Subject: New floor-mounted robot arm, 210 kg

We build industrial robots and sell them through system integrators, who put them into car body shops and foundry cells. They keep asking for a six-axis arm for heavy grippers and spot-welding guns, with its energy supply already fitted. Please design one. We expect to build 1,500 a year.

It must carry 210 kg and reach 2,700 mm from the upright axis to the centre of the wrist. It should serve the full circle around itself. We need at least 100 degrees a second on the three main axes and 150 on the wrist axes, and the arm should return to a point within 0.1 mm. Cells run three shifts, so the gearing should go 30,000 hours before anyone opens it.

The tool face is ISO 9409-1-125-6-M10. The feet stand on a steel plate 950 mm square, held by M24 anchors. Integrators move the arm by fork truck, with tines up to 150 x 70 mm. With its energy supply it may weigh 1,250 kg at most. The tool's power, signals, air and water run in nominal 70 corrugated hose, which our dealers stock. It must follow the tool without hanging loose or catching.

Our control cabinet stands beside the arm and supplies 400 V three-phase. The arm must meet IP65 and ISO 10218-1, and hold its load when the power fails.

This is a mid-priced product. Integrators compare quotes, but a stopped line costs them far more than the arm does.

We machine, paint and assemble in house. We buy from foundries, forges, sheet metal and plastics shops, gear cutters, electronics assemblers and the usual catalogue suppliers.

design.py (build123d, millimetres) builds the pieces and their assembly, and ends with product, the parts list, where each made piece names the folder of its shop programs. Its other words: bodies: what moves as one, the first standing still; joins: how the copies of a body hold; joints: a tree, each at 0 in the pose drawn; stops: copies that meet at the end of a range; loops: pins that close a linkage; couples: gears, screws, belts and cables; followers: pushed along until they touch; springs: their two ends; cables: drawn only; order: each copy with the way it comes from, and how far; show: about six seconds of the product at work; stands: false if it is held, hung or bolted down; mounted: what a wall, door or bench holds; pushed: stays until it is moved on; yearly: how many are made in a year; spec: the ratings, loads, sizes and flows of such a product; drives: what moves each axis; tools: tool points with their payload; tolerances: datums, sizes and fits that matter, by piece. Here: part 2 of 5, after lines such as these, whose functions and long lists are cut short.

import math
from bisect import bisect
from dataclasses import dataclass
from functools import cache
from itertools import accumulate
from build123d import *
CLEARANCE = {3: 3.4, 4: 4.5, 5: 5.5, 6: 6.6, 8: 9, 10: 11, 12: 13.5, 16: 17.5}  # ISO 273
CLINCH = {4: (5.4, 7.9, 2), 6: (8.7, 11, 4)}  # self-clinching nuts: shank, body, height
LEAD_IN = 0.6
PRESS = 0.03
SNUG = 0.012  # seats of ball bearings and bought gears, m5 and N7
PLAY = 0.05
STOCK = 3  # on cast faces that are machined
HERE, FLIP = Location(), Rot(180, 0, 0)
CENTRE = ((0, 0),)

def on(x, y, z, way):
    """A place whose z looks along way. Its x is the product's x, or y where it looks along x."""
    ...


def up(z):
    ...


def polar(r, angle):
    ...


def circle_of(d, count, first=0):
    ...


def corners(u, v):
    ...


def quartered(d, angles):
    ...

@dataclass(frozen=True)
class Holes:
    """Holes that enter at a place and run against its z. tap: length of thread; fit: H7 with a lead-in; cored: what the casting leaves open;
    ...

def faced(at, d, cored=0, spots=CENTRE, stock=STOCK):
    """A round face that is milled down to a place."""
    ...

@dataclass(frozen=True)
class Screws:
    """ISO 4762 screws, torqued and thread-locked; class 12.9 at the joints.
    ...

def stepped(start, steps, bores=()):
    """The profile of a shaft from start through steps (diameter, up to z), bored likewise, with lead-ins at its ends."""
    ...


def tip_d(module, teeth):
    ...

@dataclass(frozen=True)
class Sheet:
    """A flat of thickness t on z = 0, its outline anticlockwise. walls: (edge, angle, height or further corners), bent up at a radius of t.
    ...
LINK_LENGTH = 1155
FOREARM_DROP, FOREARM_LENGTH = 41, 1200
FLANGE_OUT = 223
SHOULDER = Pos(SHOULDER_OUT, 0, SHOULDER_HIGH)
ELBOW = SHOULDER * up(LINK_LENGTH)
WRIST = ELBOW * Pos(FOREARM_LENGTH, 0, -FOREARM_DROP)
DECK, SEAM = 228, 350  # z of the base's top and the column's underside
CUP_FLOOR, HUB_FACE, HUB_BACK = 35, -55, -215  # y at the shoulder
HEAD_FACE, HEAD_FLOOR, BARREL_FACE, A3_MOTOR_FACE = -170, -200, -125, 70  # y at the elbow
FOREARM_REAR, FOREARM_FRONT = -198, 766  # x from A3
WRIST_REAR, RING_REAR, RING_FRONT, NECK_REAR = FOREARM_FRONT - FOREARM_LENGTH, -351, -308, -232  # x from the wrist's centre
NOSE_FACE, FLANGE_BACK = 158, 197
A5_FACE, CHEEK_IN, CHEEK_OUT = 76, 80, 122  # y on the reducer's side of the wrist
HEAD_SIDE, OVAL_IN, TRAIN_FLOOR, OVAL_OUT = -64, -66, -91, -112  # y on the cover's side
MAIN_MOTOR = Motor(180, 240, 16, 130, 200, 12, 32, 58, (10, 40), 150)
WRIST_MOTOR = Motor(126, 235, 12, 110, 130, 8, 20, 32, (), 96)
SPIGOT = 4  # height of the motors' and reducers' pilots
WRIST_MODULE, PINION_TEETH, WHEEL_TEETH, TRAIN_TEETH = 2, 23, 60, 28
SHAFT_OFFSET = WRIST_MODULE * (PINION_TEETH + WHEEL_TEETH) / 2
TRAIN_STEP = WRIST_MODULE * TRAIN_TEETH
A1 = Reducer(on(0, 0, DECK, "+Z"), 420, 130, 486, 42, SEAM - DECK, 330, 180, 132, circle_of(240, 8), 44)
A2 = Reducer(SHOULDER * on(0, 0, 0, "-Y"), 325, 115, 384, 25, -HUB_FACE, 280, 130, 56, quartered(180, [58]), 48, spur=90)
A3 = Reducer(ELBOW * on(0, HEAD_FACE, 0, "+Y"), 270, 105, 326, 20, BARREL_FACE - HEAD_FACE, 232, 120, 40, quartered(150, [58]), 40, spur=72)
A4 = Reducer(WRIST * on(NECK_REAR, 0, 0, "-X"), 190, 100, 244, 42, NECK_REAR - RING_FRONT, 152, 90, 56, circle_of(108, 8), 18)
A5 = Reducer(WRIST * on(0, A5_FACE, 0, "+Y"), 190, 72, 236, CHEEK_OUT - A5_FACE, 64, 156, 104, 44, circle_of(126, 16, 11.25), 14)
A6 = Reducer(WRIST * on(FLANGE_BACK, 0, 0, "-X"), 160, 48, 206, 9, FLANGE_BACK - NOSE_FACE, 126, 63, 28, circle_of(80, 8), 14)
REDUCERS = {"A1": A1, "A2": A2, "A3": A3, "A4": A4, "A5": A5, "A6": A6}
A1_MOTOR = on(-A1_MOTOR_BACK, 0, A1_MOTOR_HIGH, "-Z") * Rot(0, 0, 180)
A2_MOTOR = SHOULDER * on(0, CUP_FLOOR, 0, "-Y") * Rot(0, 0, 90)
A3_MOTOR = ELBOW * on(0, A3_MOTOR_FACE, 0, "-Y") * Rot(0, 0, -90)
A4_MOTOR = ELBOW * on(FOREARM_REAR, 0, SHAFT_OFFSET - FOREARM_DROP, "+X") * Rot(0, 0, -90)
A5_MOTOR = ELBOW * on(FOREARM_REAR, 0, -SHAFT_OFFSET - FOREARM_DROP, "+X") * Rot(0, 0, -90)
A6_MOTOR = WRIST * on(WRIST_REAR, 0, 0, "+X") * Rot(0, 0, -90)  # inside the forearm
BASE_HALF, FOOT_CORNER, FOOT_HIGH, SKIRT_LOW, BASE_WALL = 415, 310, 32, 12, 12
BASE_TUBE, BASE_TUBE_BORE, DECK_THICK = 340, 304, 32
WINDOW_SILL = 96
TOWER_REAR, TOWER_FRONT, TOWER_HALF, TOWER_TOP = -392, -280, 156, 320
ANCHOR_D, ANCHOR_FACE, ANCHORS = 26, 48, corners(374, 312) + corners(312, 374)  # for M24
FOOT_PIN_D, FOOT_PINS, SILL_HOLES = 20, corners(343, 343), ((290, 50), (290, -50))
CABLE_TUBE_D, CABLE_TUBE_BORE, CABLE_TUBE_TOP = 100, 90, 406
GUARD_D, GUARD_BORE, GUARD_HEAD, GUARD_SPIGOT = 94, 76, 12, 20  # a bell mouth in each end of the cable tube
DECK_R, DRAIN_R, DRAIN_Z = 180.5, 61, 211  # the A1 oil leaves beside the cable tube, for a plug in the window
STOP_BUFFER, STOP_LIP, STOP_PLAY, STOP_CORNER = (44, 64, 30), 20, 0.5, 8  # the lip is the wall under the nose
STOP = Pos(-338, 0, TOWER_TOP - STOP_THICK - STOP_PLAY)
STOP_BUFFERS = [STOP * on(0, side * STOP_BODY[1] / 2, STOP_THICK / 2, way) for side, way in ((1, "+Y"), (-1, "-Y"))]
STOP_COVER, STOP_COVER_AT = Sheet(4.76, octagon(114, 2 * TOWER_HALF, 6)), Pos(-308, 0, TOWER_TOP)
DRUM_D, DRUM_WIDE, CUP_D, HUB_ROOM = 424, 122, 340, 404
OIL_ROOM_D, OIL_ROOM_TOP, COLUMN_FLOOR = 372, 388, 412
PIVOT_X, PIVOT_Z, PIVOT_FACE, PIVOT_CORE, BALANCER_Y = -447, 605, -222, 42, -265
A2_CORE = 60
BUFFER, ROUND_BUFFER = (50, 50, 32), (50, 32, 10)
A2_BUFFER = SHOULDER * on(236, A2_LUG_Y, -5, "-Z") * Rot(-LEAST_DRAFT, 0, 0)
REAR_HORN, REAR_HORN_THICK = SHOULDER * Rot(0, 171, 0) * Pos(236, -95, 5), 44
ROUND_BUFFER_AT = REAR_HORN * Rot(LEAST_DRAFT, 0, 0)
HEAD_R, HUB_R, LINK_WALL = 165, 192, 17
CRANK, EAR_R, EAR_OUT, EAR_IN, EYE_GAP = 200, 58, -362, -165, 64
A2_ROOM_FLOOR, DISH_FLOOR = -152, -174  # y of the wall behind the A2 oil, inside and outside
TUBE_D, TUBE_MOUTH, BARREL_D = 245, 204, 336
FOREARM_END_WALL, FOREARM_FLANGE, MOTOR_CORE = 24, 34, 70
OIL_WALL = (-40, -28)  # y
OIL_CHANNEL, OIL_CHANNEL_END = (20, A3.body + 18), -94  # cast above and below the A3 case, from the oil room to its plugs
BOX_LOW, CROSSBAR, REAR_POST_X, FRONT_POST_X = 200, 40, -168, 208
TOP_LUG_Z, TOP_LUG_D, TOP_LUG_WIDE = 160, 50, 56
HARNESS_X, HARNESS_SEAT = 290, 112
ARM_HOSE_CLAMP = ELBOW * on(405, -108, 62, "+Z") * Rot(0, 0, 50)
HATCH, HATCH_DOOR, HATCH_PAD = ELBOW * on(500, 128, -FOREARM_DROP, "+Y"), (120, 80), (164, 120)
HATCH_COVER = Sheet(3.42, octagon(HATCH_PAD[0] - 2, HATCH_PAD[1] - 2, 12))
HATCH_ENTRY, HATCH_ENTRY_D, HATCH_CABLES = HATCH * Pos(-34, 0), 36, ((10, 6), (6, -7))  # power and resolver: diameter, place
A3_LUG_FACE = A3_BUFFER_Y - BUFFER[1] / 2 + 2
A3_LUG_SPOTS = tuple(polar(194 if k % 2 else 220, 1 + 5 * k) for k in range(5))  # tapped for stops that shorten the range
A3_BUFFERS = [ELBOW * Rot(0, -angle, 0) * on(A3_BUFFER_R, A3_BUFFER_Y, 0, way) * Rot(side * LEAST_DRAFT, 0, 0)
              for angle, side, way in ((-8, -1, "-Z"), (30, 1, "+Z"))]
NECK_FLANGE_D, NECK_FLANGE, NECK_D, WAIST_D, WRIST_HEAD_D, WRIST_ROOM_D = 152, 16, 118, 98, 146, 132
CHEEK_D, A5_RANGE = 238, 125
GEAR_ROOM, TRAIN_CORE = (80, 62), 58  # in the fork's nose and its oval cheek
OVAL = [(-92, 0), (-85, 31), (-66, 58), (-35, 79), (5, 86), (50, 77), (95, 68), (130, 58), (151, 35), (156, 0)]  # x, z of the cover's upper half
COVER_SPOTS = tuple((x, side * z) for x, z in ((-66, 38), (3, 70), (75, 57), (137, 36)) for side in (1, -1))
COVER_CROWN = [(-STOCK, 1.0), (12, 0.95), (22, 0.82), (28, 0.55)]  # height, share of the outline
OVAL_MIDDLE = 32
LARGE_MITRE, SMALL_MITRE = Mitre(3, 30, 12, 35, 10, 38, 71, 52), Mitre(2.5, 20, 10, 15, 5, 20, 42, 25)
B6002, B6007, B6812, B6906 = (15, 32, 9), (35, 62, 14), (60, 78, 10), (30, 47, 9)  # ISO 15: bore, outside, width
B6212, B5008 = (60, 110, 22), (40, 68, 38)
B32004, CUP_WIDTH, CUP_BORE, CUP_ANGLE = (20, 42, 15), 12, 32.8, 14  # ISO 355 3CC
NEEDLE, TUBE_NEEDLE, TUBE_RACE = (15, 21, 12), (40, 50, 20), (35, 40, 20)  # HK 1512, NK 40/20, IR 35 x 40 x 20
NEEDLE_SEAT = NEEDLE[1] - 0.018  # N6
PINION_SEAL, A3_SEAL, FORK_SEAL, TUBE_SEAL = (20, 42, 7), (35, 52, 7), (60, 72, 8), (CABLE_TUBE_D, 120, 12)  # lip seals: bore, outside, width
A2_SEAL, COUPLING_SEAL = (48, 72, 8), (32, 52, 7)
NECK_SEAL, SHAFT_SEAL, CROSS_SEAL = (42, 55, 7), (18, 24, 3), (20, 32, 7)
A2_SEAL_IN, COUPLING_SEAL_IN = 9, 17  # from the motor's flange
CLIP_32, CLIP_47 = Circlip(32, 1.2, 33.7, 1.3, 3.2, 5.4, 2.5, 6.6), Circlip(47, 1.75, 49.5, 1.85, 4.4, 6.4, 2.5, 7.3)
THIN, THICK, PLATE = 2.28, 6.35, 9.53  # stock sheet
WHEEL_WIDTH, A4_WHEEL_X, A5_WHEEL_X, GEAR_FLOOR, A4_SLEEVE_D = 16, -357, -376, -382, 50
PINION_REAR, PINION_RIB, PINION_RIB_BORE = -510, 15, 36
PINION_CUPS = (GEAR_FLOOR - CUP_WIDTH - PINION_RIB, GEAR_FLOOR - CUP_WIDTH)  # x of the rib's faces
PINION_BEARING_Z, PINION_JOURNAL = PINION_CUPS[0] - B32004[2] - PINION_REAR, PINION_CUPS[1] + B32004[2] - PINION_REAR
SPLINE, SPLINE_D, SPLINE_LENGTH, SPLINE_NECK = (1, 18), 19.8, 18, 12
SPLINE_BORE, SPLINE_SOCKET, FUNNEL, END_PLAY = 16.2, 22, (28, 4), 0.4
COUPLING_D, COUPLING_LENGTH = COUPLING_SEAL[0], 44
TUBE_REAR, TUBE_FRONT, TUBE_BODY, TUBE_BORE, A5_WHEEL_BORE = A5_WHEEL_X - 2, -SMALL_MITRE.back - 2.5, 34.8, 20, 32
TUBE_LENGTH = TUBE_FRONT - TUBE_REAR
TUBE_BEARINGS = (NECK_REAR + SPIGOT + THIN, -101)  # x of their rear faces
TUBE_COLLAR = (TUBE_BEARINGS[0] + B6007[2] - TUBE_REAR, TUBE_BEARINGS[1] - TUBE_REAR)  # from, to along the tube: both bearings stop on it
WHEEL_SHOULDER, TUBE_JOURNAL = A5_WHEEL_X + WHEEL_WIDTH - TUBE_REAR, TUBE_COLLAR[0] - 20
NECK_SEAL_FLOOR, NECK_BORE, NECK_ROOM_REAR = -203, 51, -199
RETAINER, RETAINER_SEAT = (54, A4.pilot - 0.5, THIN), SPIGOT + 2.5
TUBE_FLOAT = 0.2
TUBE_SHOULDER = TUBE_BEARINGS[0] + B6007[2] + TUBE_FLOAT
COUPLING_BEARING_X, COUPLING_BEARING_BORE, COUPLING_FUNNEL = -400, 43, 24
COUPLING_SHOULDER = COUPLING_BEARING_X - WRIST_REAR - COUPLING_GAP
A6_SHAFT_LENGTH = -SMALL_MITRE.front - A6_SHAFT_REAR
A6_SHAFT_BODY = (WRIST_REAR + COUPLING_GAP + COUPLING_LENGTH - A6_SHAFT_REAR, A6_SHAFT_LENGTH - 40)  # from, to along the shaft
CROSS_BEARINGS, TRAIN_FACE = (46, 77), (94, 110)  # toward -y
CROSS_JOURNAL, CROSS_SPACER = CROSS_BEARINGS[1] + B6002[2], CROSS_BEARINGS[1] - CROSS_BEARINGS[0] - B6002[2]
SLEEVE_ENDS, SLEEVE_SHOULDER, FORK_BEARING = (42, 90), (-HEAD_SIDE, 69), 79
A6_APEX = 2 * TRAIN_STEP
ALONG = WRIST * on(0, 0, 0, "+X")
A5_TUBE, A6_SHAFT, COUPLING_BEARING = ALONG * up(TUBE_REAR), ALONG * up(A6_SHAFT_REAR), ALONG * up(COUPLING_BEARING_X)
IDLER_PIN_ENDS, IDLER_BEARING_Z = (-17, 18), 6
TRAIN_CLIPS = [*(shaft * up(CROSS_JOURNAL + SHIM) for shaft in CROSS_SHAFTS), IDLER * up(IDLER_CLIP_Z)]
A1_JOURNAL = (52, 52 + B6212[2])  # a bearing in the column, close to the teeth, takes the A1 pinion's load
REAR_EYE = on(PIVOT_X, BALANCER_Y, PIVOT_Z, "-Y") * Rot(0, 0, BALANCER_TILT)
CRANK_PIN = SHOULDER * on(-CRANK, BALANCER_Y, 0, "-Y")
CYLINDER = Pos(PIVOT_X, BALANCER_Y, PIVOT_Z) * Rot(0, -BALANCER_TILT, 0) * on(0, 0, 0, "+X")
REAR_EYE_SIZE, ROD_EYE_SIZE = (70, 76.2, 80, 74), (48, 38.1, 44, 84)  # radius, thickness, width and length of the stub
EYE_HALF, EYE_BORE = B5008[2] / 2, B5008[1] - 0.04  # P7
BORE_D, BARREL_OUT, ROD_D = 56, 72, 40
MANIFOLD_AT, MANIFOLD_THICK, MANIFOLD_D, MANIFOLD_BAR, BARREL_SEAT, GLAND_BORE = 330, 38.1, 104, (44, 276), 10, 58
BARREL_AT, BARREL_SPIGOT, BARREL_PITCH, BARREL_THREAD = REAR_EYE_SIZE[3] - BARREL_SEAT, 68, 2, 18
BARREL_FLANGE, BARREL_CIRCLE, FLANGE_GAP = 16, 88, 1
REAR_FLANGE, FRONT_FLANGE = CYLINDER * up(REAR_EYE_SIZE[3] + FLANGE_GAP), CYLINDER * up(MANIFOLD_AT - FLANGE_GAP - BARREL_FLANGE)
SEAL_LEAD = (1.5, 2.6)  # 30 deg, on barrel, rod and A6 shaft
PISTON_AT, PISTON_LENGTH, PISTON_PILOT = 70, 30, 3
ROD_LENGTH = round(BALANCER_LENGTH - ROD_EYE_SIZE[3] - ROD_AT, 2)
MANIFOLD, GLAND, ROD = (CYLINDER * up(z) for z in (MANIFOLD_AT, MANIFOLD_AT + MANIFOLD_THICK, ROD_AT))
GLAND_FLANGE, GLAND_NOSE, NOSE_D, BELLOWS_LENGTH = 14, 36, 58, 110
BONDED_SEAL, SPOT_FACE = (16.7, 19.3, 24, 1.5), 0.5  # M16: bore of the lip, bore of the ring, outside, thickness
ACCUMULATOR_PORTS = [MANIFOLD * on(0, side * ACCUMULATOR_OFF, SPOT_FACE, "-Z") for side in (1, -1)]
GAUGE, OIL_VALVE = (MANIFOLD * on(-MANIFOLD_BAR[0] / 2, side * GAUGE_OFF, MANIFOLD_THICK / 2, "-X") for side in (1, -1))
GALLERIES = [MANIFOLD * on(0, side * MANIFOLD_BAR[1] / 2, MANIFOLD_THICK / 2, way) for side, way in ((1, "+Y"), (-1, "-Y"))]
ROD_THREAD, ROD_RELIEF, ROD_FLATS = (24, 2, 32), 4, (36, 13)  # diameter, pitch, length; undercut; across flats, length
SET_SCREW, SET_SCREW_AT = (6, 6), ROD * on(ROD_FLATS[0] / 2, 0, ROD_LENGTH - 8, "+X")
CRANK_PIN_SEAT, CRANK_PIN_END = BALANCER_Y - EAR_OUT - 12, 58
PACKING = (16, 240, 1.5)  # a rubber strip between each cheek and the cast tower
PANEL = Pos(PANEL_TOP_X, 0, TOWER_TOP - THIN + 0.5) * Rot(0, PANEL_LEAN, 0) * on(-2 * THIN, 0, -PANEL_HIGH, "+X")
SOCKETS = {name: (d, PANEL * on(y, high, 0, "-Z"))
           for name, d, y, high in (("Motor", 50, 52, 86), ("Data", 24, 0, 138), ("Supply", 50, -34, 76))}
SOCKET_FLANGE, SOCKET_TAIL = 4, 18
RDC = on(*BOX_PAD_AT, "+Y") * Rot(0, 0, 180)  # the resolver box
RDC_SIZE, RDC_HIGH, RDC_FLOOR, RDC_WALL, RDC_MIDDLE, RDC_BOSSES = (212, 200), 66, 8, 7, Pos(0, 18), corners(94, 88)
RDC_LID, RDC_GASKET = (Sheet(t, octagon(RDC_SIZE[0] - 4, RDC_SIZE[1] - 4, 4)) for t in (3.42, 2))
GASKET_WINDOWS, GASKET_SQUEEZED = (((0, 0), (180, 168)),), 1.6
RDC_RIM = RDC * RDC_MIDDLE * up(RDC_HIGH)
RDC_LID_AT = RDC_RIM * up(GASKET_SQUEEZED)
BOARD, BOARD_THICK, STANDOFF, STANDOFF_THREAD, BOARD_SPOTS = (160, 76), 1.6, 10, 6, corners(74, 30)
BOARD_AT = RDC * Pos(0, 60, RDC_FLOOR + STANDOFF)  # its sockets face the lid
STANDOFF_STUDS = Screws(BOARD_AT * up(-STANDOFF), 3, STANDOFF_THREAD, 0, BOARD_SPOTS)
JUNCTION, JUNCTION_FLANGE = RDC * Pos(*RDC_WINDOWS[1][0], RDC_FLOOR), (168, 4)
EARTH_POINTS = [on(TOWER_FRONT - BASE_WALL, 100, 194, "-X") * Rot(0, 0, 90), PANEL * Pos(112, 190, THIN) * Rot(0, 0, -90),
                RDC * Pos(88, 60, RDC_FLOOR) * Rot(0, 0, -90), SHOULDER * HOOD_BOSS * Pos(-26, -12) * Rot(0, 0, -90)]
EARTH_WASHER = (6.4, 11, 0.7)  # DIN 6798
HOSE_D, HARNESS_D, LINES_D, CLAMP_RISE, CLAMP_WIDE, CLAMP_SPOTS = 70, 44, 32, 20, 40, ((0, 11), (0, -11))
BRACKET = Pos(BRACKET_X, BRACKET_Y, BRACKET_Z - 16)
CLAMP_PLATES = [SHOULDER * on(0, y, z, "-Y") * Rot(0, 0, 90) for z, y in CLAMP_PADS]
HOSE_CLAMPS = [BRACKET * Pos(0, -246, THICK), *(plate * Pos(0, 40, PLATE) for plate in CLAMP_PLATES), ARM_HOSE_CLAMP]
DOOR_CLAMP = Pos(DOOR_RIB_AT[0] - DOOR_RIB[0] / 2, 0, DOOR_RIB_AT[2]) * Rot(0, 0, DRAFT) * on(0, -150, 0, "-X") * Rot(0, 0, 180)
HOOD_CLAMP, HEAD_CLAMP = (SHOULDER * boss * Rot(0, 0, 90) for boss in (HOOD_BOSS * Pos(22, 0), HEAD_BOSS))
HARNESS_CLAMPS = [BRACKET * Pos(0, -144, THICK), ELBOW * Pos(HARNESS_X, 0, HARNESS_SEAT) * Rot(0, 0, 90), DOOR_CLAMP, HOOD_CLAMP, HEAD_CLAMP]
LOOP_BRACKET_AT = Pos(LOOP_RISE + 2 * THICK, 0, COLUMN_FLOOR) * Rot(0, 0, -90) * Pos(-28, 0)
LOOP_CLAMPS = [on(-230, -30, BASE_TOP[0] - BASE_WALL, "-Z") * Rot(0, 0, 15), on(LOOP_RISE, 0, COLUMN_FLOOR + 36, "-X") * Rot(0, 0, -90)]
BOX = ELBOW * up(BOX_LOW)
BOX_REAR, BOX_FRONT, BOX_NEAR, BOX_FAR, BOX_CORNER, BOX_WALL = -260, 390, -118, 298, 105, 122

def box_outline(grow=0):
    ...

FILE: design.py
LID_RIM, LID_GAP, LID_RIM_END = 18, 0.4, 14  # the front rim holds the front wall, and ends beside the outlet
LID_OUTLINE = tuple((x, -y) for x, y in box_outline(THIN + LID_GAP)[::-1])
RETURN_LID = Sheet(THIN, (*LID_OUTLINE[:4], (LID_OUTLINE[3][0], -LID_RIM_END), *LID_OUTLINE[4:]),
                   tuple((edge, 90, LID_RIM) for edge in (3, 1, 6, 0, 2, 5)), 3)
RETURN_LID_AT = BOX * on(0, 0, BOX_WALL + 4 * THIN, "-Z")
OUTLET_Y, INLET_Y, OUTLET_Z = -56, 240, 64
OUTLET, INLET = (BOX * on(BOX_FRONT + 2 * THIN, y, z, "+X") for y, z in ((OUTLET_Y, OUTLET_Z), (INLET_Y, THIN + HOSE_D / 2 + CLAMP_RISE)))
OUTLET_FLANGE, OUTLET_HOLE, BALL_RING_Z = 7, 94, 44
# An angle inside the corner takes the outlet's screws, and passes the spring's force to the side wall
ANGLE_AT, ANGLE_THICK, ANGLE_HALF = OUTLET * up(-THIN) * FLIP, 3.42, 57
ANGLE_BEND = BOX_NEAR - THIN + 2 * ANGLE_THICK - OUTLET_Y
OUTLET_ANGLE = Sheet(ANGLE_THICK, ((ANGLE_BEND, -ANGLE_HALF), (70, -ANGLE_HALF), (70, ANGLE_HALF), (ANGLE_BEND, ANGLE_HALF)), ((3, 90, 26),))
CROSSBAR_AT, CROSSBAR_SPAN = BOX * Pos(FRONT_POST_X, 0, -CROSSBAR / 2), (-100, 280)
# The hose lies in a U round the rollers of a sprung carriage, whose 400 of travel pay out 800
RETURN_TRAVEL, U_RADIUS = 400, (INLET_Y - OUTLET_Y) / 2
ROLLER_D, ROLLER_PIN = 40, (12, 60, 10, 16)  # ISO 7379: shoulder, its length, thread, its length
SHOE_R, SHOE_WIDE, SHOE_WALL, SHOE_HIGH, CARRIAGE_LOW, SPRING_FACE = U_RADIUS - (HOSE_D + ROLLER_D) / 2, 22, 14, 102, 12, 2
ROLLER_SPOTS = tuple(polar(SHOE_R, 180 + angle) for angle in (-68, -20, 20, 68))
RUNNER_FRONT, RUNNER, RUNNER_SIDES = 66, 26, (50, -50)
BUSH = (16, 18, 20)  # ISO 3547: bore, outside, length
GUIDE_ROD_D, GUIDE_ROD_LENGTH = BUSH[0] - PLAY, BOX_FRONT - BOX_REAR + 2 * THIN
RUNNER_REAR = RUNNER_FRONT + RETURN_TRAVEL - GUIDE_ROD_LENGTH  # the runners' ends stop on the box's walls
RUNNER_TROUGHS = ((RUNNER_REAR + BUSH[2] + 2, -102), (-54, -9), (9, RUNNER_FRONT - BUSH[2] - 2))  # x from, to
CARRIAGE = BOX * Pos(BOX_FRONT + THIN - RETURN_TRAVEL - RUNNER_FRONT, OUTLET_Y + U_RADIUS, CARRIAGE_LOW)
RUNNER_ENDS = [on(x, y, RUNNER / 2, way) for x, way in ((RUNNER_FRONT, "+X"), (RUNNER_REAR, "-X")) for y in RUNNER_SIDES]
GUIDE_RODS = [CARRIAGE * on(RUNNER_REAR, y, RUNNER / 2, "+X") for y in RUNNER_SIDES]
SPRING_D, SPRING_WIRE, SPRING_FREE, SPRING_COILS = 88, 5.2, 650, 16  # 90 N as drawn, 420 N at the end; the hose inside keeps it straight
RING_SPIGOT_R, RING_SHOULDER = SPRING_D / 2 - SPRING_WIRE - 0.5, 29  # the ball ring reaches into the spring
SPRING_LENGTH = RETURN_TRAVEL + RUNNER_FRONT - SPRING_FACE + THIN + BALL_RING_Z + RING_SHOULDER
SPRING_SEAT = on(SPRING_FACE, -U_RADIUS, OUTLET_Z - CARRIAGE_LOW, "+X")
SPRING, BALL_RING = CARRIAGE * SPRING_SEAT, OUTLET * up(BALL_RING_Z)
BOX_CLAMP = BOX * Pos(BOX_FRONT - 24, INLET_Y, THIN) * Rot(0, 0, 180)
CLAMPS = {f"{kind} clamp-{k}": place for kind, places in (("Hose", [*HOSE_CLAMPS, BOX_CLAMP, *LOOP_CLAMPS]), ("Harness", HARNESS_CLAMPS))
          for k, place in enumerate(places, 1)}
ARM_BOX, ARM_BOX_SIZE = BOX * on(HARNESS_X + 5, 190, 0, "-Z"), (90, 120, 76)

FLANGE_D, FLANGE_SKIRT, COLLAR_D, COLLAR_BOSS, COLLAR_LUG = 200, 189, 236, 150, 142
FACE_D, FACE_STEP = 160, 8  # the rim of the tool face stands ahead of the collar
COLLAR_WIDE, COLLAR_SLIT, COLLAR_LUG_WIDE = 25.4, 6, 46
POST_D, POST_FROM, POST_LENGTH, POST_LEAN = 20, 118, 266, 15
COLLAR = ALONG * up(FLANGE_SKIRT) * Rot(0, 0, -POST_LEAN)
POST = COLLAR * on(0, POST_FROM, COLLAR_WIDE / 2, "+Y")
HOLDER_ASIDE, HOLDER_HIGH = 66, 247
HOLDER = COLLAR * Pos(-HOLDER_ASIDE, HOLDER_HIGH, COLLAR_WIDE / 2)

# ---------------------------------------------------------------- screws

CAP_RIM = 10


def motor_screws(place, motor, length):
    return Screws(place * FLIP, motor.bolt, length, motor.flange, motor.spots)


def clamp_screws(clamp):
    return Screws(clamp, 6, 20, 11, CLAMP_SPOTS, 100)


def clamp_holes(frame, *clamps, wall=0):
    return [holes for clamp in clamps for holes in clamp_screws(clamp).tapped(frame, wall)]


def side_screws(frame, ways, d, length, gap, spots):
    return [Screws(frame * on(*at, way), d, length, THIN + gap, spots) for at, way in ways]


SCREWS = {
    "A1 carrier screw": [Screws(on(0, 0, DECK, "-Z"), 16, 60, DECK_THICK, circle_of(250, 12, 15), STOCK)],
    "A1 case screw": [Screws(on(0, 0, SEAM, "-Z"), 12, 65, 45, circle_of(456, 20, 9))],
    "A2 carrier screw": [Screws(A2.at * FLIP, 16, 60, CUP_FLOOR, quartered(240, (9, 27, 63, 81)))],
    "A2 case screw": [Screws(A2.at * up(A2.flange_to) * FLIP, 12, 50, 30, circle_of(356, 24, 7.5))],
    "A3 carrier screw": [Screws(A3.at * FLIP, 12, 55, HEAD_FACE - HEAD_FLOOR,
                                circle_of(204, 24, 7.5) + circle_of(156, 3, 21) + circle_of(156, 3, 39))],
    "A3 case screw": [Screws(A3.at * up(A3.flange_to) * FLIP, 12, 50, 25, circle_of(300, 20, 9))],
    "Main motor screw": [motor_screws(place, MAIN_MOTOR, 40) for place in (A1_MOTOR, A2_MOTOR, A3_MOTOR)],
    "Wrist motor screw": [motor_screws(place, WRIST_MOTOR, 30) for place in (A4_MOTOR, A5_MOTOR, A6_MOTOR)],
    "Wrist mounting screw": [Screws(ALONG * up(WRIST_REAR), 8, 180, 160, quartered(224, (25, 40, 70)))],
    "A4 case screw": [Screws(ALONG * up(RING_REAR), 8, 90, 77, quartered(224, (55,)))],
    "Neck screw": [Screws(ALONG * up(NECK_REAR), 8, 30, NECK_FLANGE - 1, circle_of(136, 16))],  # an angle-head driver has 135 of room before them
    "A5 carrier screw": [Screws(A5.at, 8, 80, A5.length - 8, A5.posts, 8)],
    "A5 case screw": [Screws(A5.at * up(A5.flange_from), 8, 45, A5.flange_to - A5.flange_from + CAP_RIM, circle_of(216, 16))],
    "A6 case screw": [Screws(ALONG * up(NOSE_FACE), 8, 35, 21, circle_of(180, 12, 15), 9)],
    "Flange screw": [Screws(ALONG * up(FLANGE_BACK), 8, 20, 9, circle_of(100, 12, 15), FLANGE_OUT - FLANGE_BACK - 9)],
    "Cover screw": [Screws(WRIST * on(0, OVAL_OUT, 0, "-Y"), 6, 20, 9, COVER_SPOTS, 20)],
    "Gland screw": [Screws(MANIFOLD * up(-FLANGE_GAP), 8, 65, FLANGE_GAP + MANIFOLD_THICK + GLAND_FLANGE, circle_of(BARREL_CIRCLE, 6))],
    "Barrel screw": [Screws(REAR_FLANGE * up(-FLANGE_GAP), 8, 30, FLANGE_GAP + BARREL_FLANGE, circle_of(BARREL_CIRCLE, 4, 45))],
    "Piston screw": [Screws(ROD * FLIP, 16, 35, 10, sunk=17)],
    "Pivot screw": [Screws(REAR_EYE * up(EYE_HALF), 8, 25, 8, ((0, 10), (0, -10)))],
    "Crank pin screw": [Screws(CRANK_PIN * up(CRANK_PIN_SEAT), 6, 20, 8, circle_of(64, 4, 45))],
    "Buffer screw": [Screws(place, 8, 30, 14, sunk=BUFFER[2] - 14) for place in (A2_BUFFER, *A3_BUFFERS)],
    "Connector box screw": side_screws(HERE, [((TOWER_REAR + 16, side * TOWER_HALF, 190), way) for side, way in ((1, "+Y"), (-1, "-Y"))], 6, 16,
                                       PACKING[2], ((0, 95), (0, -95))),
    "Stop buffer screw": [Screws(place, 8, 20, 8, sunk=STOP_BUFFER[2] - 8) for place in STOP_BUFFERS],
    "Stop cover screw": [Screws(STOP_COVER_AT * Pos(-16, 0), 8, 20, STOP_COVER.t, corners(28, 145))],
    "Hatch screw": [Screws(HATCH, 6, 16, HATCH_COVER.t, corners(69, 47))],
    "Socket screw": [Screws(place, 4, 10, SOCKET_FLANGE, corners(d / 2 + 1, d / 2 + 1)) for d, place in SOCKETS.values()],
    "Earth screw": [Screws(place, 6, 10, EARTH_WASHER[2] + 2) for place in EARTH_POINTS],
    "Resolver box screw": [Screws(RDC, 6, 20, RDC_FLOOR, corners(62, 66))],
    "Resolver lid screw": [Screws(RDC_RIM, 5, 16, GASKET_SQUEEZED + RDC_LID.t, RDC_BOSSES)],
    "Board screw": [Screws(BOARD_AT, 3, 6, BOARD_THICK, BOARD_SPOTS)],
    "Junction screw": [Screws(JUNCTION, 4, 10, JUNCTION_FLANGE[1], ((78, 0), (-78, 0)))],
    "Bracket screw": [Screws(BRACKET * on(0, 0, 31, "-Y"), 8, 20, THICK, ((30, 0), (-30, 0)))],
    "Clamp plate screw": [Screws(plate, 8, 20, PLATE, ((0, -14), (0, -40))) for plate in CLAMP_PLATES],
    "Clamp screw": [clamp_screws(clamp) for clamp in CLAMPS.values()],
    "Loop bracket screw": [Screws(LOOP_BRACKET_AT, 8, 20, THICK, ((-8, 14), (24, 14)))],
    "Box rear screw": [Screws(BOX * Pos(REAR_POST_X, 0), 8, 20, THIN, ((0, 36), (0, -30)))],
    "Box front screw": [Screws(BOX * Pos(FRONT_POST_X, 0, -CROSSBAR), 8, 60, CROSSBAR + THIN, ((0, 36), (0, -30)))],
    "Crossbar screw": [Screws(BOX * Pos(FRONT_POST_X, 0), 6, 12, THIN, ((0, 150), (0, 268)))],
    "Box lid screw": side_screws(BOX, [((140, y, BOX_WALL - 8), way) for y, way in ((BOX_FAR + 2 * THIN, "+Y"), (BOX_NEAR - 2 * THIN, "-Y"))], 4, 8,
                                 LID_GAP, ((-210, 0), (0, 0), (210, 0)))
    + side_screws(BOX, [((BOX_FRONT + 2 * THIN, 155, BOX_WALL - 8), "+X")], 4, 8, LID_GAP, ((-127, 0), (0, 0), (127, 0))),
    "Outlet screw": [Screws(OUTLET * up(-THIN), 4, 16, THIN + OUTLET_FLANGE, circle_of(116, 4, 45))],
    "Angle screw": side_screws(BOX, [((BOX_FRONT - 19, BOX_NEAR - THIN, OUTLET_Z), "-Y")], 4, 8, 0, ((0, -34), (0, 34))),
    "Guide rod screw": [Screws(rod * end, 6, 12, THIN) for rod in GUIDE_RODS for end in (FLIP, up(GUIDE_ROD_LENGTH))],
    "Arm box screw": [Screws(ARM_BOX * FLIP, 6, 12, THIN, ((32, -40), (-32, 10)))],
    "Collar screw": [Screws(COLLAR * on(-COLLAR_SLIT / 2, 11 - COLLAR_LUG, COLLAR_WIDE / 2, "+X"), 8, 45, (COLLAR_LUG_WIDE + COLLAR_SLIT) / 2)],
}
# Each oil room is closed by lip seals, and by flange sealant on its joint faces and in its keyways.
# It has a plug to fill it and one to drain it: A1 in column and base, A2 in the link arm, A3 in the forearm, A4 in the input housing,
# A5 in the wrist's neck, A6 in oval cover and fork. The wrist's rooms turn every way, so they are filled by measure, to three quarters:
# their gears dip in any pose, and the air that is left rises by 0.3 bar when they are warm.
OIL_PLUGS = {"Base": [on(DECK_R, 0, DRAIN_Z, "+X")],
             "Column": [Rot(0, 0, -55) * on(A1.flange / 2, 0, SEAM + 22, "+X")],
             "Link arm": [SHOULDER * on(55, DISH_FLOOR, 25, "-Y"), SHOULDER * Rot(0, 100, 0) * on(HUB_R + 1, A2_ROOM_FLOOR + 18, 0, "+X")],
             "Forearm": [ELBOW * on(0, OIL_CHANNEL_END + 10, side * (BARREL_D / 2 - 0.5), way) for side, way in ((1, "+Z"), (-1, "-Z"))],
             "Input housing": [WRIST * on(RING_REAR - 16, 0, side * TUBE_D / 2, way) for side, way in ((1, "+Z"), (-1, "-Z"))],
             "Wrist body": [WRIST * on(-180, 0, side * (NECK_D / 2 - 2.5), way) for side, way in ((1, "+Z"), (-1, "-Z"))],
             "Swing fork": [WRIST * on(OVAL[0][0], TRAIN_FLOOR - 8.5, 0, "-X")],
             "Oval cover": [WRIST * on(-22, OVAL_OUT - COVER_CROWN[-1][0], 0, "-Y")],
             "Manifold": GALLERIES[1:]}
PLUG_LENGTH = 10


def clear(name, frame, *span, sets=slice(None)):
    return [holes for screws in SCREWS[name][sets] for holes in screws.clear(frame, *span)]


def tapped(name, frame, wall=0, sets=slice(None)):
    return [holes for screws in SCREWS[name][sets] for holes in screws.tapped(frame, wall)]


def only(k, count=1):
    return slice(k, k + count)


# Sheet is too thin for threads: these screws go into self-clinching nuts.
CLINCHED = {"Connector box": SCREWS["Socket screw"] + SCREWS["Earth screw"][only(1)],
            "Return box": SCREWS["Box lid screw"] + [clamp_screws(BOX_CLAMP)]}


def nut_holes(sheet, frame):
    return [Holes(frame.inverse() * screws.at, CLINCH[screws.d][0], THIN, screws.spots, through=True) for screws in CLINCHED[sheet]]


def nuts(d):
    """The sheet and the place of each self-clinching nut of a size."""
    return [(sheet, screws.at * Pos(*spot, -THIN) * FLIP) for sheet, sets in CLINCHED.items() for screws in sets if screws.d == d
            for spot in screws.spots]


def ports(places, frame, depth):
    """M16 x 1.5, DIN 906."""
    return [Holes(frame.inverse() * place, 16, depth, tap=PLUG_LENGTH + 3 if depth > 18 else depth, fine=1.5, through=True) for place in places]


def seat(at, d, depth, spots=CENTRE, cored=0, through=False):
    return Holes(at, d, depth, spots, fit=True, cored=cored, through=through)


def reamed(at, d, depth):
    return Holes(at, d, depth, fit=True, pointed=True)


def behind_pilot(motor, d, depth, cored):
    """A seat that goes on from a motor's pilot, to a depth below its flange."""
    return seat(motor * up(SPIGOT + 1) * FLIP, d, depth - SPIGOT - 1, cored=cored)


# ---------------------------------------------------------------- what is machined, piece by piece

PINION_SPOTS = ((0, SHAFT_OFFSET), (0, -SHAFT_OFFSET))
HOUSING, GEAR_RING, CAP, FLANGE = ALONG * up(WRIST_REAR), ALONG * up(RING_REAR), A5.at * up(A5.flange_to), ALONG * up(FLANGE_BACK)
HOUSING_LENGTH, RING_LENGTH, FLANGE_THICK = RING_REAR - WRIST_REAR, RING_FRONT - RING_REAR, FLANGE_OUT - FLANGE_BACK
PISTON, PIVOT_PLATE = CYLINDER * up(PISTON_AT), REAR_EYE * up(EYE_HALF)
# A round dowel and a diamond pin stand out of each face of the input housing
DOWEL_D, DOWEL_LENGTH, DOWEL_SPOTS = 8, 20, circle_of(224, 2)
DOWELS, HOUSING_PINS = ([face * Pos(*spot) for face in (HOUSING * FLIP, GEAR_RING)] for spot in DOWEL_SPOTS)


def dowel_holes(at):
    return seat(at, DOWEL_D, DOWEL_LENGTH / 2 + 1, DOWEL_SPOTS)


# The pilot centres each face of each reducer, and one diamond pin clocks it. The pin's two lands face along the pitch circle, so that it
# gives 0.08 toward the pilot or away from it. Each line: axis, side, the link that the pin is pressed into, radius, angle
PIN_SIZES = {"Joint dowel": (10, 24), "Wrist dowel": (6, 12)}
PIN_LAND, PIN_RELIEF = 0.25, 30  # a land's width over the diameter, and the angle of the flats behind it
PIN_ZONE = 0.12  # position of a link's pin hole, which is reamed in a jig that centres in the pilot
PINS = {"Joint dowel": [("A1", "carrier", "Base", 150, 90), ("A1", "case", "Column", 228, 90), ("A2", "carrier", "Column", 120, 45),
                        ("A2", "case", "Link arm", 178, 0), ("A3", "carrier", "Link arm", 80, 270), ("A3", "case", "Forearm", 150, 0)],
        "Wrist dowel": [("A4", "case", "Gear ring", 112, 0), ("A4", "carrier", "Wrist body", 54, 11.25), ("A5", "carrier", "Wrist body", 63, 0),
                        ("A5", "case", "Swing fork", 108, 11.25), ("A6", "case", "Swing fork", 90, 0), ("A6", "carrier", "Tool flange", 50, 30)]}


def pin_place(axis, side, _, radius, angle):
    """On the joint face, looking into the reducer; x points away from its axis."""
    unit = REDUCERS[axis]
    face = HERE if side == "carrier" else up(unit.flange_from) if axis == "A5" else up(unit.flange_to) * FLIP
    return unit.at * Rot(0, 0, angle) * Pos(radius, 0) * face


def pins(*words):
    """Copy, diameter, length and place of the dowels that have these words in their line."""
    return [(f"{name}-{k}", *PIN_SIZES[name], pin_place(*line)) for name, lines in PINS.items() for k, line in enumerate(lines, 1)
            if set(words) <= {name, *line}]


# Mastering: a reamed hole on each side of each joint. The two pins of a bridge gauge go in only at the axis's zero, the pose as drawn.
# On the tool flange its ISO 9409 pin hole serves
ZERO_D, ZERO_DEPTH = 6, 7
ZERO_HOLES = {"Base": [Rot(0, 0, 18) * on(DECK_R, 0, DECK - 12, "+X")],
              "Column": [Rot(0, 0, 18) * on(A1.flange / 2 + 0.5, 0, SEAM + 14, "+X"), SHOULDER * on(0, 14, DRUM_D / 2 - 0.5, "+Z")],
              "Link arm": [SHOULDER * on(0, HUB_FACE - 14, HUB_R + 0.5, "+Z"), ELBOW * on(-HEAD_R - 1, -238, 0, "-X")],
              "Forearm": [ELBOW * on(2 - BARREL_D / 2, BARREL_FACE + 14, 0, "-X")],
              "Gear ring": [WRIST * on(RING_FRONT - 12, 0, TUBE_D / 2, "+Z")],
              "Wrist body": [WRIST * on(-202, 0, NECK_D / 2 - 1, "+Z"), WRIST * on(0, A5_FACE - 14, WRIST_HEAD_D / 2, "+Z")],
              "Swing fork": [WRIST * on(0, CHEEK_IN + 12, CHEEK_D / 2, "+Z"), WRIST * on(NOSE_FACE - 7, 0, A6.flange / 2, "+Z")]}

HOLES = {
    "Base": [faced(FLIP, 290, spots=corners(308, 308)), faced(up(DECK), BASE_TUBE + 30, CABLE_TUBE_BORE - 2 * STOCK),
             seat(up(DECK), A1.pilot, SPIGOT + 1, cored=CABLE_TUBE_BORE - 2 * STOCK),
             seat(up(DECK - SPIGOT - 1), CABLE_TUBE_D, 20, cored=CABLE_TUBE_BORE - 2 * STOCK),
             Holes(up(DECK - 25), GUARD_D + 1, DECK_THICK + STOCK - 25, cored=CABLE_TUBE_BORE - 2 * STOCK, through=True),
             faced(Pos(STOP.position.X, 0, TOWER_TOP), 210, spots=((0, TOWER_HALF / 2), (0, -TOWER_HALF / 2))),
             Holes(up(FOOT_HIGH), FOOT_PIN_D, FOOT_HIGH, FOOT_PINS, through=True),
             Holes(up(WINDOW_SILL), 10, BASE_WALL, SILL_HOLES, tap=BASE_WALL, through=True), *clamp_holes(HERE, LOOP_CLAMPS[0]),
             Holes(up(FOOT_HIGH), ANCHOR_FACE, 2, ANCHORS), Holes(up(FOOT_HIGH), ANCHOR_D, FOOT_HIGH + STOCK, ANCHORS, through=True),
             *clear("A1 carrier screw", HERE), *tapped("Connector box screw", HERE), *tapped("Earth screw", HERE, sets=only(0)),
             *tapped("Stop cover screw", HERE), Holes(Pos(DRAIN_R, 0, DECK - SPIGOT - 1), 10, DECK - SPIGOT - 1 - DRAIN_Z, pointed=True),
             Holes(OIL_PLUGS["Base"][0], 16, DECK_R - DRAIN_R, tap=PLUG_LENGTH + 3, fine=1.5, pointed=True)],
    "Column": [faced(up(SEAM) * FLIP, A1.flange + 10, OIL_ROOM_D), seat(up(SEAM) * FLIP, A1.body, A1.length - A1.flange_to + 1, cored=OIL_ROOM_D),
               seat(up(OIL_ROOM_TOP) * FLIP, *TUBE_SEAL[1:], cored=CABLE_TUBE_D + 8),
               faced(A2.at, A2.body + 5, A2_CORE), seat(A2.at, A2.pilot, SPIGOT + 1, cored=A2_CORE),
               faced(A2_MOTOR * FLIP, 290, A2_CORE), seat(A2_MOTOR * FLIP, MAIN_MOTOR.pilot, SPIGOT + 1, cored=A2_CORE),
               behind_pilot(A2_MOTOR, A2_SEAL[1], A2_SEAL_IN + A2_SEAL[2], A2_CORE),
               faced(A1_MOTOR * FLIP, 190, 104), faced(A1_MOTOR * FLIP, 120, spots=corners(41, 41)),
               seat(A1_MOTOR * FLIP, MAIN_MOTOR.pilot, SPIGOT + 1, cored=104),
               behind_pilot(A1_MOTOR, B6212[1] + SNUG, A1_JOURNAL[1] + 0.5, 104),
               Holes(ROUND_BUFFER_AT * up(-REAR_HORN_THICK - 1) * FLIP, ROUND_BUFFER[2], REAR_HORN_THICK + 1, tap=REAR_HORN_THICK + 1, through=True),
               faced(on(PIVOT_X, PIVOT_FACE, PIVOT_Z, "-Y"), 124, PIVOT_CORE), seat(on(PIVOT_X, PIVOT_FACE, PIVOT_Z, "-Y"), 50, 72, cored=PIVOT_CORE),
               *tapped("A1 case screw", HERE), *clear("A2 carrier screw", HERE), *tapped("Main motor screw", HERE, sets=only(0)),
               *tapped("Main motor screw", HERE, CUP_FLOOR, only(1)), *tapped("Buffer screw", HERE, sets=only(0)),
               *tapped("Resolver box screw", HERE), *tapped("Bracket screw", HERE), *tapped("Loop bracket screw", HERE),
               *clamp_holes(HERE, DOOR_CLAMP), *ports(OIL_PLUGS["Column"], HERE, 60)],

    "Link arm": [faced(on(0, HUB_FACE, 0, "+Y"), 2 * HUB_R + 10, A2.body - 2 * STOCK),
                 seat(on(0, HUB_FACE, 0, "+Y"), A2.body, A2.length - A2.flange_to + 1, cored=A2.body - 16),
                 faced(on(0, HEAD_FACE, LINK_LENGTH, "+Y"), 2 * HEAD_R - 14), seat(on(0, HEAD_FACE, LINK_LENGTH, "+Y"), A3.pilot, SPIGOT + 1),
                 faced(on(0, HEAD_FLOOR, LINK_LENGTH, "-Y"), 225),
                 Holes(on(-CRANK, EAR_OUT - 6, 0, "-Y"), 80, 18),
                 seat(SHOULDER.inverse() * CRANK_PIN * up(CRANK_PIN_SEAT), 50, CRANK_PIN_SEAT + EYE_GAP / 2 + 1),
                 Holes(SHOULDER.inverse() * CRANK_PIN * up(CRANK_PIN_SEAT), B5008[0], CRANK_PIN_SEAT + CRANK_PIN_END + 2, fit=True),
                 *tapped("A2 case screw", SHOULDER), *clear("A3 carrier screw", SHOULDER), *tapped("Crank pin screw", SHOULDER),
                 *tapped("Clamp plate screw", SHOULDER), *ports(OIL_PLUGS["Link arm"], SHOULDER, 42),
                 *clamp_holes(SHOULDER, HOOD_CLAMP, HEAD_CLAMP), *tapped("Earth screw", SHOULDER, sets=only(3))],
    "Forearm": [faced(on(0, BARREL_FACE, 0, "-Y"), BARREL_D + 4, A3.body - 16),
                seat(on(0, BARREL_FACE, 0, "-Y"), A3.body, A3.length - A3.flange_to + 1, cored=A3.body - 16),
                seat(on(0, OIL_WALL[0], 0, "-Y"), A3_SEAL[1], OIL_WALL[1] - OIL_WALL[0], through=True),
                faced(on(0, A3_MOTOR_FACE, 0, "+Y"), 250, MOTOR_CORE),
                seat(on(0, A3_MOTOR_FACE, 0, "+Y"), MAIN_MOTOR.pilot, SPIGOT + 1, cored=MOTOR_CORE),
                faced(on(FOREARM_REAR, 0, -32, "-X"), 240, spots=((0, 90), (0, -90))),
                seat(on(FOREARM_REAR, 0, -FOREARM_DROP, "-X"), WRIST_MOTOR.pilot, SPIGOT + 1, PINION_SPOTS, MOTOR_CORE),
                faced(ELBOW.inverse() * HOUSING, TUBE_D + 10, TUBE_MOUTH), dowel_holes(ELBOW.inverse() * HOUSING),
                *tapped("A3 case screw", ELBOW), *tapped("Main motor screw", ELBOW, sets=only(2)),
                *tapped("Wrist motor screw", ELBOW, sets=only(0, 2)),
                *tapped("Wrist mounting screw", ELBOW), *tapped("Buffer screw", ELBOW, sets=only(1, 2)), *tapped("Box rear screw", ELBOW),
                *tapped("Box front screw", ELBOW),
                *clamp_holes(ELBOW, ARM_HOSE_CLAMP, HARNESS_CLAMPS[1]), *ports(OIL_PLUGS["Forearm"], ELBOW, 42),
                faced(ELBOW.inverse() * HATCH, 204, 70), *tapped("Hatch screw", ELBOW),
                Holes(on(0, A3_LUG_FACE, 0, "-Y"), 10, 15, A3_LUG_SPOTS, tap=12),
                Holes(on(0, -TOP_LUG_WIDE, TOP_LUG_Z + 15, "-Y"), 8, 16, pointed=True)],
    "Input housing": [faced(FLIP, TUBE_D + 20), faced(up(HOUSING_LENGTH), TUBE_D + 10, 136), seat(FLIP, WRIST_MOTOR.pilot, SPIGOT + 1),
                      Holes(up(HOUSING_LENGTH), 54, RING_REAR - GEAR_FLOOR, PINION_SPOTS),
                      seat(FLIP, B32004[1] - PRESS, PINION_CUPS[0] - WRIST_REAR, PINION_SPOTS),
                      seat(up(PINION_CUPS[0] - WRIST_REAR) * FLIP, PINION_RIB_BORE, PINION_RIB, PINION_SPOTS, through=True),
                      seat(up(GEAR_FLOOR - WRIST_REAR), B32004[1] - PRESS, CUP_WIDTH, PINION_SPOTS),
                      behind_pilot(HERE, COUPLING_SEAL[1], COUPLING_SEAL_IN + COUPLING_SEAL[2], 0),
                      seat(up(COUPLING_SEAL_IN + COUPLING_SEAL[2]) * FLIP, B6906[1],
                           COUPLING_BEARING_X + B6906[2] - WRIST_REAR - COUPLING_SEAL_IN - COUPLING_SEAL[2]),
                      Holes(HOUSING.inverse() * COUPLING_BEARING * FLIP, COUPLING_BEARING_BORE, GEAR_FLOOR - COUPLING_BEARING_X, through=True),
                      dowel_holes(FLIP), dowel_holes(up(HOUSING_LENGTH)), *clear("Wrist mounting screw", HOUSING, 0, HOUSING_LENGTH),
                      *tapped("A4 case screw", HOUSING),
                      *tapped("Wrist motor screw", HOUSING, sets=only(2)), *ports(OIL_PLUGS["Input housing"], HOUSING, 18)],
    "Gear ring": [Holes(FLIP, 54, 14, PINION_SPOTS), dowel_holes(FLIP),
                  *clear("Wrist mounting screw", GEAR_RING, HOUSING_LENGTH, HOUSING_LENGTH + RING_LENGTH),
                  *clear("A4 case screw", GEAR_RING, 0, RING_LENGTH)],
    "Wrist body": [faced(on(NECK_REAR, 0, 0, "-X"), NECK_FLANGE_D + 10, 42), seat(on(NECK_REAR, 0, 0, "-X"), A4.pilot, RETAINER_SEAT, cored=42),
                   *(seat(on(NECK_REAR + RETAINER_SEAT, 0, 0, "-X"), size[1] + fit, x + size[2] - NECK_REAR - RETAINER_SEAT, cored=42)
                     for size, fit, x in ((TUBE_NEEDLE, -SNUG, TUBE_BEARINGS[1]), (B6007, SNUG, TUBE_BEARINGS[0] + TUBE_FLOAT))),
                   seat(on(TUBE_SHOULDER, 0, 0, "-X"), NECK_SEAL[1], NECK_SEAL_FLOOR - TUBE_SHOULDER, cored=42),
                   Holes(on(NECK_SEAL_FLOOR, 0, 0, "-X"), NECK_BORE, 8, cored=42), *ports(OIL_PLUGS["Wrist body"], WRIST, 18),
                   faced(on(0, A5_FACE, 0, "+Y"), WRIST_HEAD_D + 10, A5.pilot - 2 * STOCK),
                   seat(on(0, A5_FACE, 0, "+Y"), A5.pilot, 25, cored=A5.pilot - 2 * STOCK, through=True),
                   faced(on(0, HEAD_SIDE, 0, "-Y"), 90, 52), seat(on(0, HEAD_SIDE, 0, "-Y"), B6812[0], 13, cored=52, through=True),
                   Holes(on(NECK_REAR, 0, 0, "-X"), CLEARANCE[8], NECK_FLANGE, SCREWS["Neck screw"][0].spots, through=True),
                   *tapped("A5 carrier screw", WRIST)],
    "Swing fork": [faced(on(0, CHEEK_OUT, 0, "+Y"), CHEEK_D + 10, A5.body - 2 * STOCK),
                   seat(on(0, CHEEK_OUT, 0, "+Y"), A5.body, A5.flange_from + 1, cored=A5.body - 2 * STOCK),
                   faced(on(OVAL_MIDDLE, OVAL_OUT, 0, "-Y"), 270), Holes(on(0, OVAL_OUT, 0, "-Y"), 90, TRAIN_FLOOR - OVAL_OUT, cored=TRAIN_CORE),
                   Holes(on(0, OVAL_OUT, 0, "-Y"), 66, TRAIN_FLOOR - OVAL_OUT, ((TRAIN_STEP, 0), (A6_APEX, 0))),
                   seat(on(0, TRAIN_FLOOR, 0, "-Y"), B6812[1] - SNUG, -TRAIN_FLOOR - FORK_BEARING, cored=TRAIN_CORE),
                   seat(on(0, -FORK_BEARING, 0, "-Y"), FORK_SEAL[1], FORK_BEARING + OVAL_IN, cored=TRAIN_CORE, through=True),
                   seat(on(TRAIN_STEP, TRAIN_FLOOR, 0, "-Y"), B6002[0], 18),
                   seat(on(A6_APEX, TRAIN_FLOOR, 0, "-Y"), B6002[1] - SNUG, -TRAIN_FLOOR - CROSS_BEARINGS[0]),
                   Holes(on(A6_APEX, TRAIN_FLOOR, 0, "-Y"), 26, 54, through=True),
                   faced(on(NOSE_FACE, 0, 0, "+X"), A6.flange + 10, GEAR_ROOM[1]),
                   seat(on(NOSE_FACE, 0, 0, "+X"), A6.body, A6.length - A6.flange_to + 1, cored=GEAR_ROOM[1]),
                   *tapped("A5 case screw", WRIST), *tapped("A6 case screw", WRIST), *tapped("Cover screw", WRIST),
                   *ports(OIL_PLUGS["Swing fork"], WRIST, 50)],
    "Oval cover": [faced(on(OVAL_MIDDLE, OVAL_OUT, 0, "+Y"), 270, 90), *clear("Cover screw", WRIST), *ports(OIL_PLUGS["Oval cover"], WRIST, 16),
                   faced(on(-62, OVAL_OUT - COVER_CROWN[-1][0] + 3, 0, "-Y"), 26, stock=4)],
    "A5 cap": clear("A5 case screw", CAP, A5.flange_to - A5.flange_from),
    # ISO 9409-1-125-6-M10
    "Tool flange": [*clear("Flange screw", FLANGE),
                    Holes(up(FLANGE_THICK), 10, FLANGE_THICK, circle_of(125, 6), tap=FLANGE_THICK, through=True),
                    seat(up(FLANGE_THICK), 10, 10, (polar(62.5, 90),))],
    "Rear eye": [Holes(up(REAR_EYE_SIZE[1] / 2), 60, REAR_EYE_SIZE[1], through=True),
                 seat(up(REAR_EYE_SIZE[1] / 2), EYE_BORE, REAR_EYE_SIZE[1] / 2 + EYE_HALF, cored=60),
                 faced(on(REAR_EYE_SIZE[3], 0, 0, "+X"), 116), seat(on(REAR_EYE_SIZE[3], 0, 0, "+X"), BARREL_SPIGOT, BARREL_SEAT),
                 *tapped("Barrel screw", REAR_EYE),
                 Holes(on(BARREL_AT, 0, 0, "+X"), 8, 18), Holes(on(52, 0, -REAR_EYE_SIZE[1] / 2, "-Z"), 5, 38)],  # breather
    "Rod eye": [seat(up(ROD_EYE_SIZE[1] / 2), EYE_BORE, ROD_EYE_SIZE[1], cored=60, through=True)],
    "Rear flange": clear("Barrel screw", REAR_FLANGE, FLANGE_GAP),
    "Front flange": tapped("Gland screw", FRONT_FLANGE, BARREL_FLANGE),
    "Manifold": [seat(FLIP, BARREL_SPIGOT, BARREL_SEAT, cored=GLAND_BORE), seat(up(MANIFOLD_THICK), GLAND_BORE, MANIFOLD_THICK, through=True),
                 *clear("Gland screw", MANIFOLD, FLANGE_GAP, FLANGE_GAP + MANIFOLD_THICK),
                 *ports(GALLERIES, MANIFOLD, 113), *(faced(MANIFOLD.inverse() * port, BONDED_SEAL[2] + 2, stock=SPOT_FACE)
                                                     for port in ACCUMULATOR_PORTS),
                 *ports(ACCUMULATOR_PORTS, MANIFOLD, 19),
                 *(Holes(MANIFOLD.inverse() * port, 10, 20, tap=11, fine=1, through=True) for port in (GAUGE, OIL_VALVE))],
    "Gland": clear("Gland screw", GLAND, FLANGE_GAP + MANIFOLD_THICK),
    "Piston rod": [*tapped("Piston screw", ROD), Holes(up(ROD_LENGTH), ROD_THREAD[0], ROD_THREAD[2] + 7, tap=ROD_THREAD[2] + 3, fine=ROD_THREAD[1]),
                   Holes(ROD.inverse() * SET_SCREW_AT, SET_SCREW[0], SET_SCREW[1] + 2, tap=SET_SCREW[1] + 2, through=True)],
    "Pivot pin": tapped("Pivot screw", REAR_EYE),
    "Pivot plate": clear("Pivot screw", PIVOT_PLATE),
    "Crank pin": clear("Crank pin screw", CRANK_PIN),
    "Connector box": [*clear("Connector box screw", PANEL), *nut_holes("Connector box", PANEL),
                      *(Holes(PANEL.inverse() * place, d + 0.5, THIN, through=True) for d, place in SOCKETS.values())],
    "Resolver box": [faced(RDC_MIDDLE * FLIP, 290), faced(RDC_MIDDLE * up(RDC_HIGH), 290, 170), *clear("Resolver box screw", RDC),
                     *tapped("Resolver lid screw", RDC), *tapped("Junction screw", RDC, RDC_FLOOR), *STANDOFF_STUDS.tapped(RDC, RDC_FLOOR),
                     *tapped("Earth screw", RDC, RDC_FLOOR, only(2))],
    "Resolver lid": clear("Resolver lid screw", RDC_LID_AT),
    "Lid gasket": clear("Resolver lid screw", RDC_RIM, 0, RDC_GASKET.t),
    "Hatch cover": [*clear("Hatch screw", HATCH), Holes(HATCH.inverse() * HATCH_ENTRY * FLIP, HATCH_ENTRY_D, HATCH_COVER.t, through=True)],
    "Stop cover": clear("Stop cover screw", STOP_COVER_AT),
    "Trailing stop": tapped("Stop buffer screw", STOP),
    "Outlet angle": [Holes(FLIP, OUTLET_HOLE, ANGLE_THICK, through=True), *tapped("Outlet screw", ANGLE_AT, ANGLE_THICK),
                     *tapped("Angle screw", ANGLE_AT, ANGLE_THICK)],
    "Hose bracket": [*clear("Bracket screw", BRACKET), *clamp_holes(BRACKET, HOSE_CLAMPS[0], HARNESS_CLAMPS[0], wall=THICK)],
    "Loop bracket": [*clear("Loop bracket screw", LOOP_BRACKET_AT), *clamp_holes(LOOP_BRACKET_AT, LOOP_CLAMPS[1], wall=THICK)],
    "Clamp plate": [*clear("Clamp plate screw", CLAMP_PLATES[0], sets=only(0)), *clamp_holes(CLAMP_PLATES[0], HOSE_CLAMPS[1], wall=PLATE)],
    "Crossbar": [*clear("Box front screw", CROSSBAR_AT, 0, CROSSBAR), *tapped("Crossbar screw", CROSSBAR_AT)],
    "Return box": [*clear("Box rear screw", BOX), *clear("Box front screw", BOX, CROSSBAR), *clear("Crossbar screw", BOX),
                   *clear("Guide rod screw", BOX), *clear("Arm box screw", BOX), *clear("Outlet screw", BOX, 0, THIN), *clear("Angle screw", BOX),
                   *nut_holes("Return box", BOX), Holes(BOX.inverse() * OUTLET, OUTLET_HOLE, THIN, through=True),
                   Holes(BOX.inverse() * INLET, LINES_D + 10, THIN, through=True)],
    "Return lid": clear("Box lid screw", RETURN_LID_AT),
    "Outlet socket": clear("Outlet screw", OUTLET, THIN),
    "Carriage": [*(holes for end in RUNNER_ENDS for holes in (faced(end, 44), seat(end, *BUSH[1:]),
                                                              Holes(end, BUSH[0] + 1.5, (RUNNER_FRONT - RUNNER_REAR) / 2 + 1, through=True))),
                 Holes(SPRING_SEAT * up(5), HOSE_D + 4, SHOE_WALL + 2, through=True), faced(SPRING_SEAT, SPRING_D + 2, HOSE_D + 4, stock=5),
                 Holes(up(RUNNER), ROLLER_PIN[2], RUNNER, ROLLER_SPOTS, tap=RUNNER, through=True)],
    "Guide rod": tapped("Guide rod screw", GUIDE_RODS[0], sets=only(0, 2)),
    "Collar": [seat(up(COLLAR_WIDE), FLANGE_D, COLLAR_WIDE, cored=FLANGE_D - 2 * STOCK, through=True),
               seat(on(0, COLLAR_BOSS, COLLAR_WIDE / 2, "+Y"), POST_D, COLLAR_BOSS - POST_FROM), *clear("Collar screw", COLLAR, COLLAR_SLIT),
               *tapped("Collar screw", COLLAR, (COLLAR_LUG_WIDE - COLLAR_SLIT) / 2)],
}
LINK_ORIGINS = {"Base": HERE, "Column": HERE, "Link arm": SHOULDER, "Forearm": ELBOW, "Gear ring": GEAR_RING, "Wrist body": WRIST,
                "Swing fork": WRIST, "Tool flange": FLANGE}
for link, origin in LINK_ORIGINS.items():
    HOLES[link] += [reamed(origin.inverse() * place, d, length / 2 + 1) for _, d, length, place in pins(link)]
    HOLES[link] += [reamed(origin.inverse() * place, ZERO_D, ZERO_DEPTH) for place in ZERO_HOLES.get(link, ())]
CLIP_SEATS = {"Input housing": [(CLIP_47, HOUSING.inverse() * COUPLING_BEARING * FLIP)],
              "Swing fork": [(CLIP_32, WRIST.inverse() * TRAIN_CLIPS[1])]}

# ---------------------------------------------------------------- turned pieces


def pinion_face(wheel_x):
    return wheel_x - PINION_REAR - 1, wheel_x - PINION_REAR + WHEEL_WIDTH + 1


def pinion_profile(wheel_x):
    low, high = pinion_face(wheel_x)
    return stepped(0, [(SPLINE_D, SPLINE_LENGTH + SPLINE_NECK / 2), (B32004[0] + SNUG, PINION_JOURNAL), (26, low),
                       (tip_d(WRIST_MODULE, PINION_TEETH), high)])


SOCKET_MOUTH = [(SPLINE_BORE / 2, SPLINE_SOCKET), (SPLINE_BORE / 2, FUNNEL[1]), (FUNNEL[0] / 2, 0)]
SPLINE_RELIEF = (SPLINE_BORE, 2.4, SPLINE_LENGTH, SPLINE_SOCKET)
COUPLING_BORE = NEEDLE[0] - SNUG
BARREL_END = [(BORE_D / 2, SEAL_LEAD[1]), (BORE_D / 2 + SEAL_LEAD[0], 0), ((BARREL_SPIGOT - PLAY) / 2 - LEAD_IN, 0),
              ((BARREL_SPIGOT - PLAY) / 2, LEAD_IN), ((BARREL_SPIGOT - PLAY) / 2, BARREL_SEAT), (BARREL_OUT / 2, BARREL_SEAT + 2)]
ROD_R = ROD_D / 2 - PRESS
IDLER_FACE = tuple(z + TRAIN_FLOOR for z in TRAIN_FACE)
CABLE_TUBE_LENGTH, PIVOT_SHOULDER = CABLE_TUBE_TOP - DECK + 25, BALANCER_Y - PIVOT_FACE
# Ground rounds: diameter (negative for a bore), from, to
GROUND = {"Cable tube": [(CABLE_TUBE_D + 0.09, 0, 22), (CABLE_TUBE_D, 22, CABLE_TUBE_LENGTH)],
          "Bearing sleeve": [(B6812[0] + 0.07, SLEEVE_ENDS[0], SLEEVE_SHOULDER[0]), (B6812[0] + SNUG, SLEEVE_SHOULDER[1], SLEEVE_ENDS[1]),
                             (SNUG - B6002[1], CROSS_BEARINGS[0], SLEEVE_ENDS[1])],
          "Idler pin": [(B6002[0] + 0.045, IDLER_PIN_ENDS[0], 0), (B6002[0] - SNUG, IDLER_BEARING_Z, IDLER_PIN_ENDS[1])],
          "Pivot pin": [(50 + 0.07, PIVOT_SHOULDER - 70, PIVOT_SHOULDER), (B5008[0] + SNUG, -EYE_HALF, EYE_HALF)],
          "A5 tube": [(A5_WHEEL_BORE + PRESS, 0, WHEEL_SHOULDER), (B6007[0] + SNUG, TUBE_JOURNAL, TUBE_COLLAR[0]), (NECK_SEAL[0], *TUBE_COLLAR),
                      (B6007[0] + SNUG, TUBE_COLLAR[1], TUBE_LENGTH), (-NEEDLE_SEAT, TUBE_LENGTH - NEEDLE[2], TUBE_LENGTH)],
          "A6 shaft": [(NEEDLE[0], 0, A6_SHAFT_BODY[0]), (SHAFT_SEAL[0], *A6_SHAFT_BODY), (NEEDLE[0], A6_SHAFT_BODY[1], A6_SHAFT_LENGTH)],
          "A6 coupling": [(COUPLING_D, 0, COUPLING_SHOULDER), (B6906[0] + SNUG, COUPLING_SHOULDER, COUPLING_LENGTH),
                          (-COUPLING_BORE, SPLINE_SOCKET, COUPLING_LENGTH)],
          "Cross shaft": [(SMALL_MITRE.bore, SMALL_MITRE.front, SMALL_MITRE.back), (B6002[0] + SNUG, SMALL_MITRE.back, CROSS_JOURNAL)],
          "Cross spacer": [(CROSS_SEAL[0], 0, CROSS_SPACER), (-B6002[0] - PRESS, 0, CROSS_SPACER)],
          "Piston rod": [(2 * ROD_R, 0, ROD_LENGTH)],
          "Post": [(POST_D + 0.05, 0, COLLAR_BOSS - POST_FROM), (POST_D, COLLAR_BOSS - POST_FROM, POST_LENGTH)]}
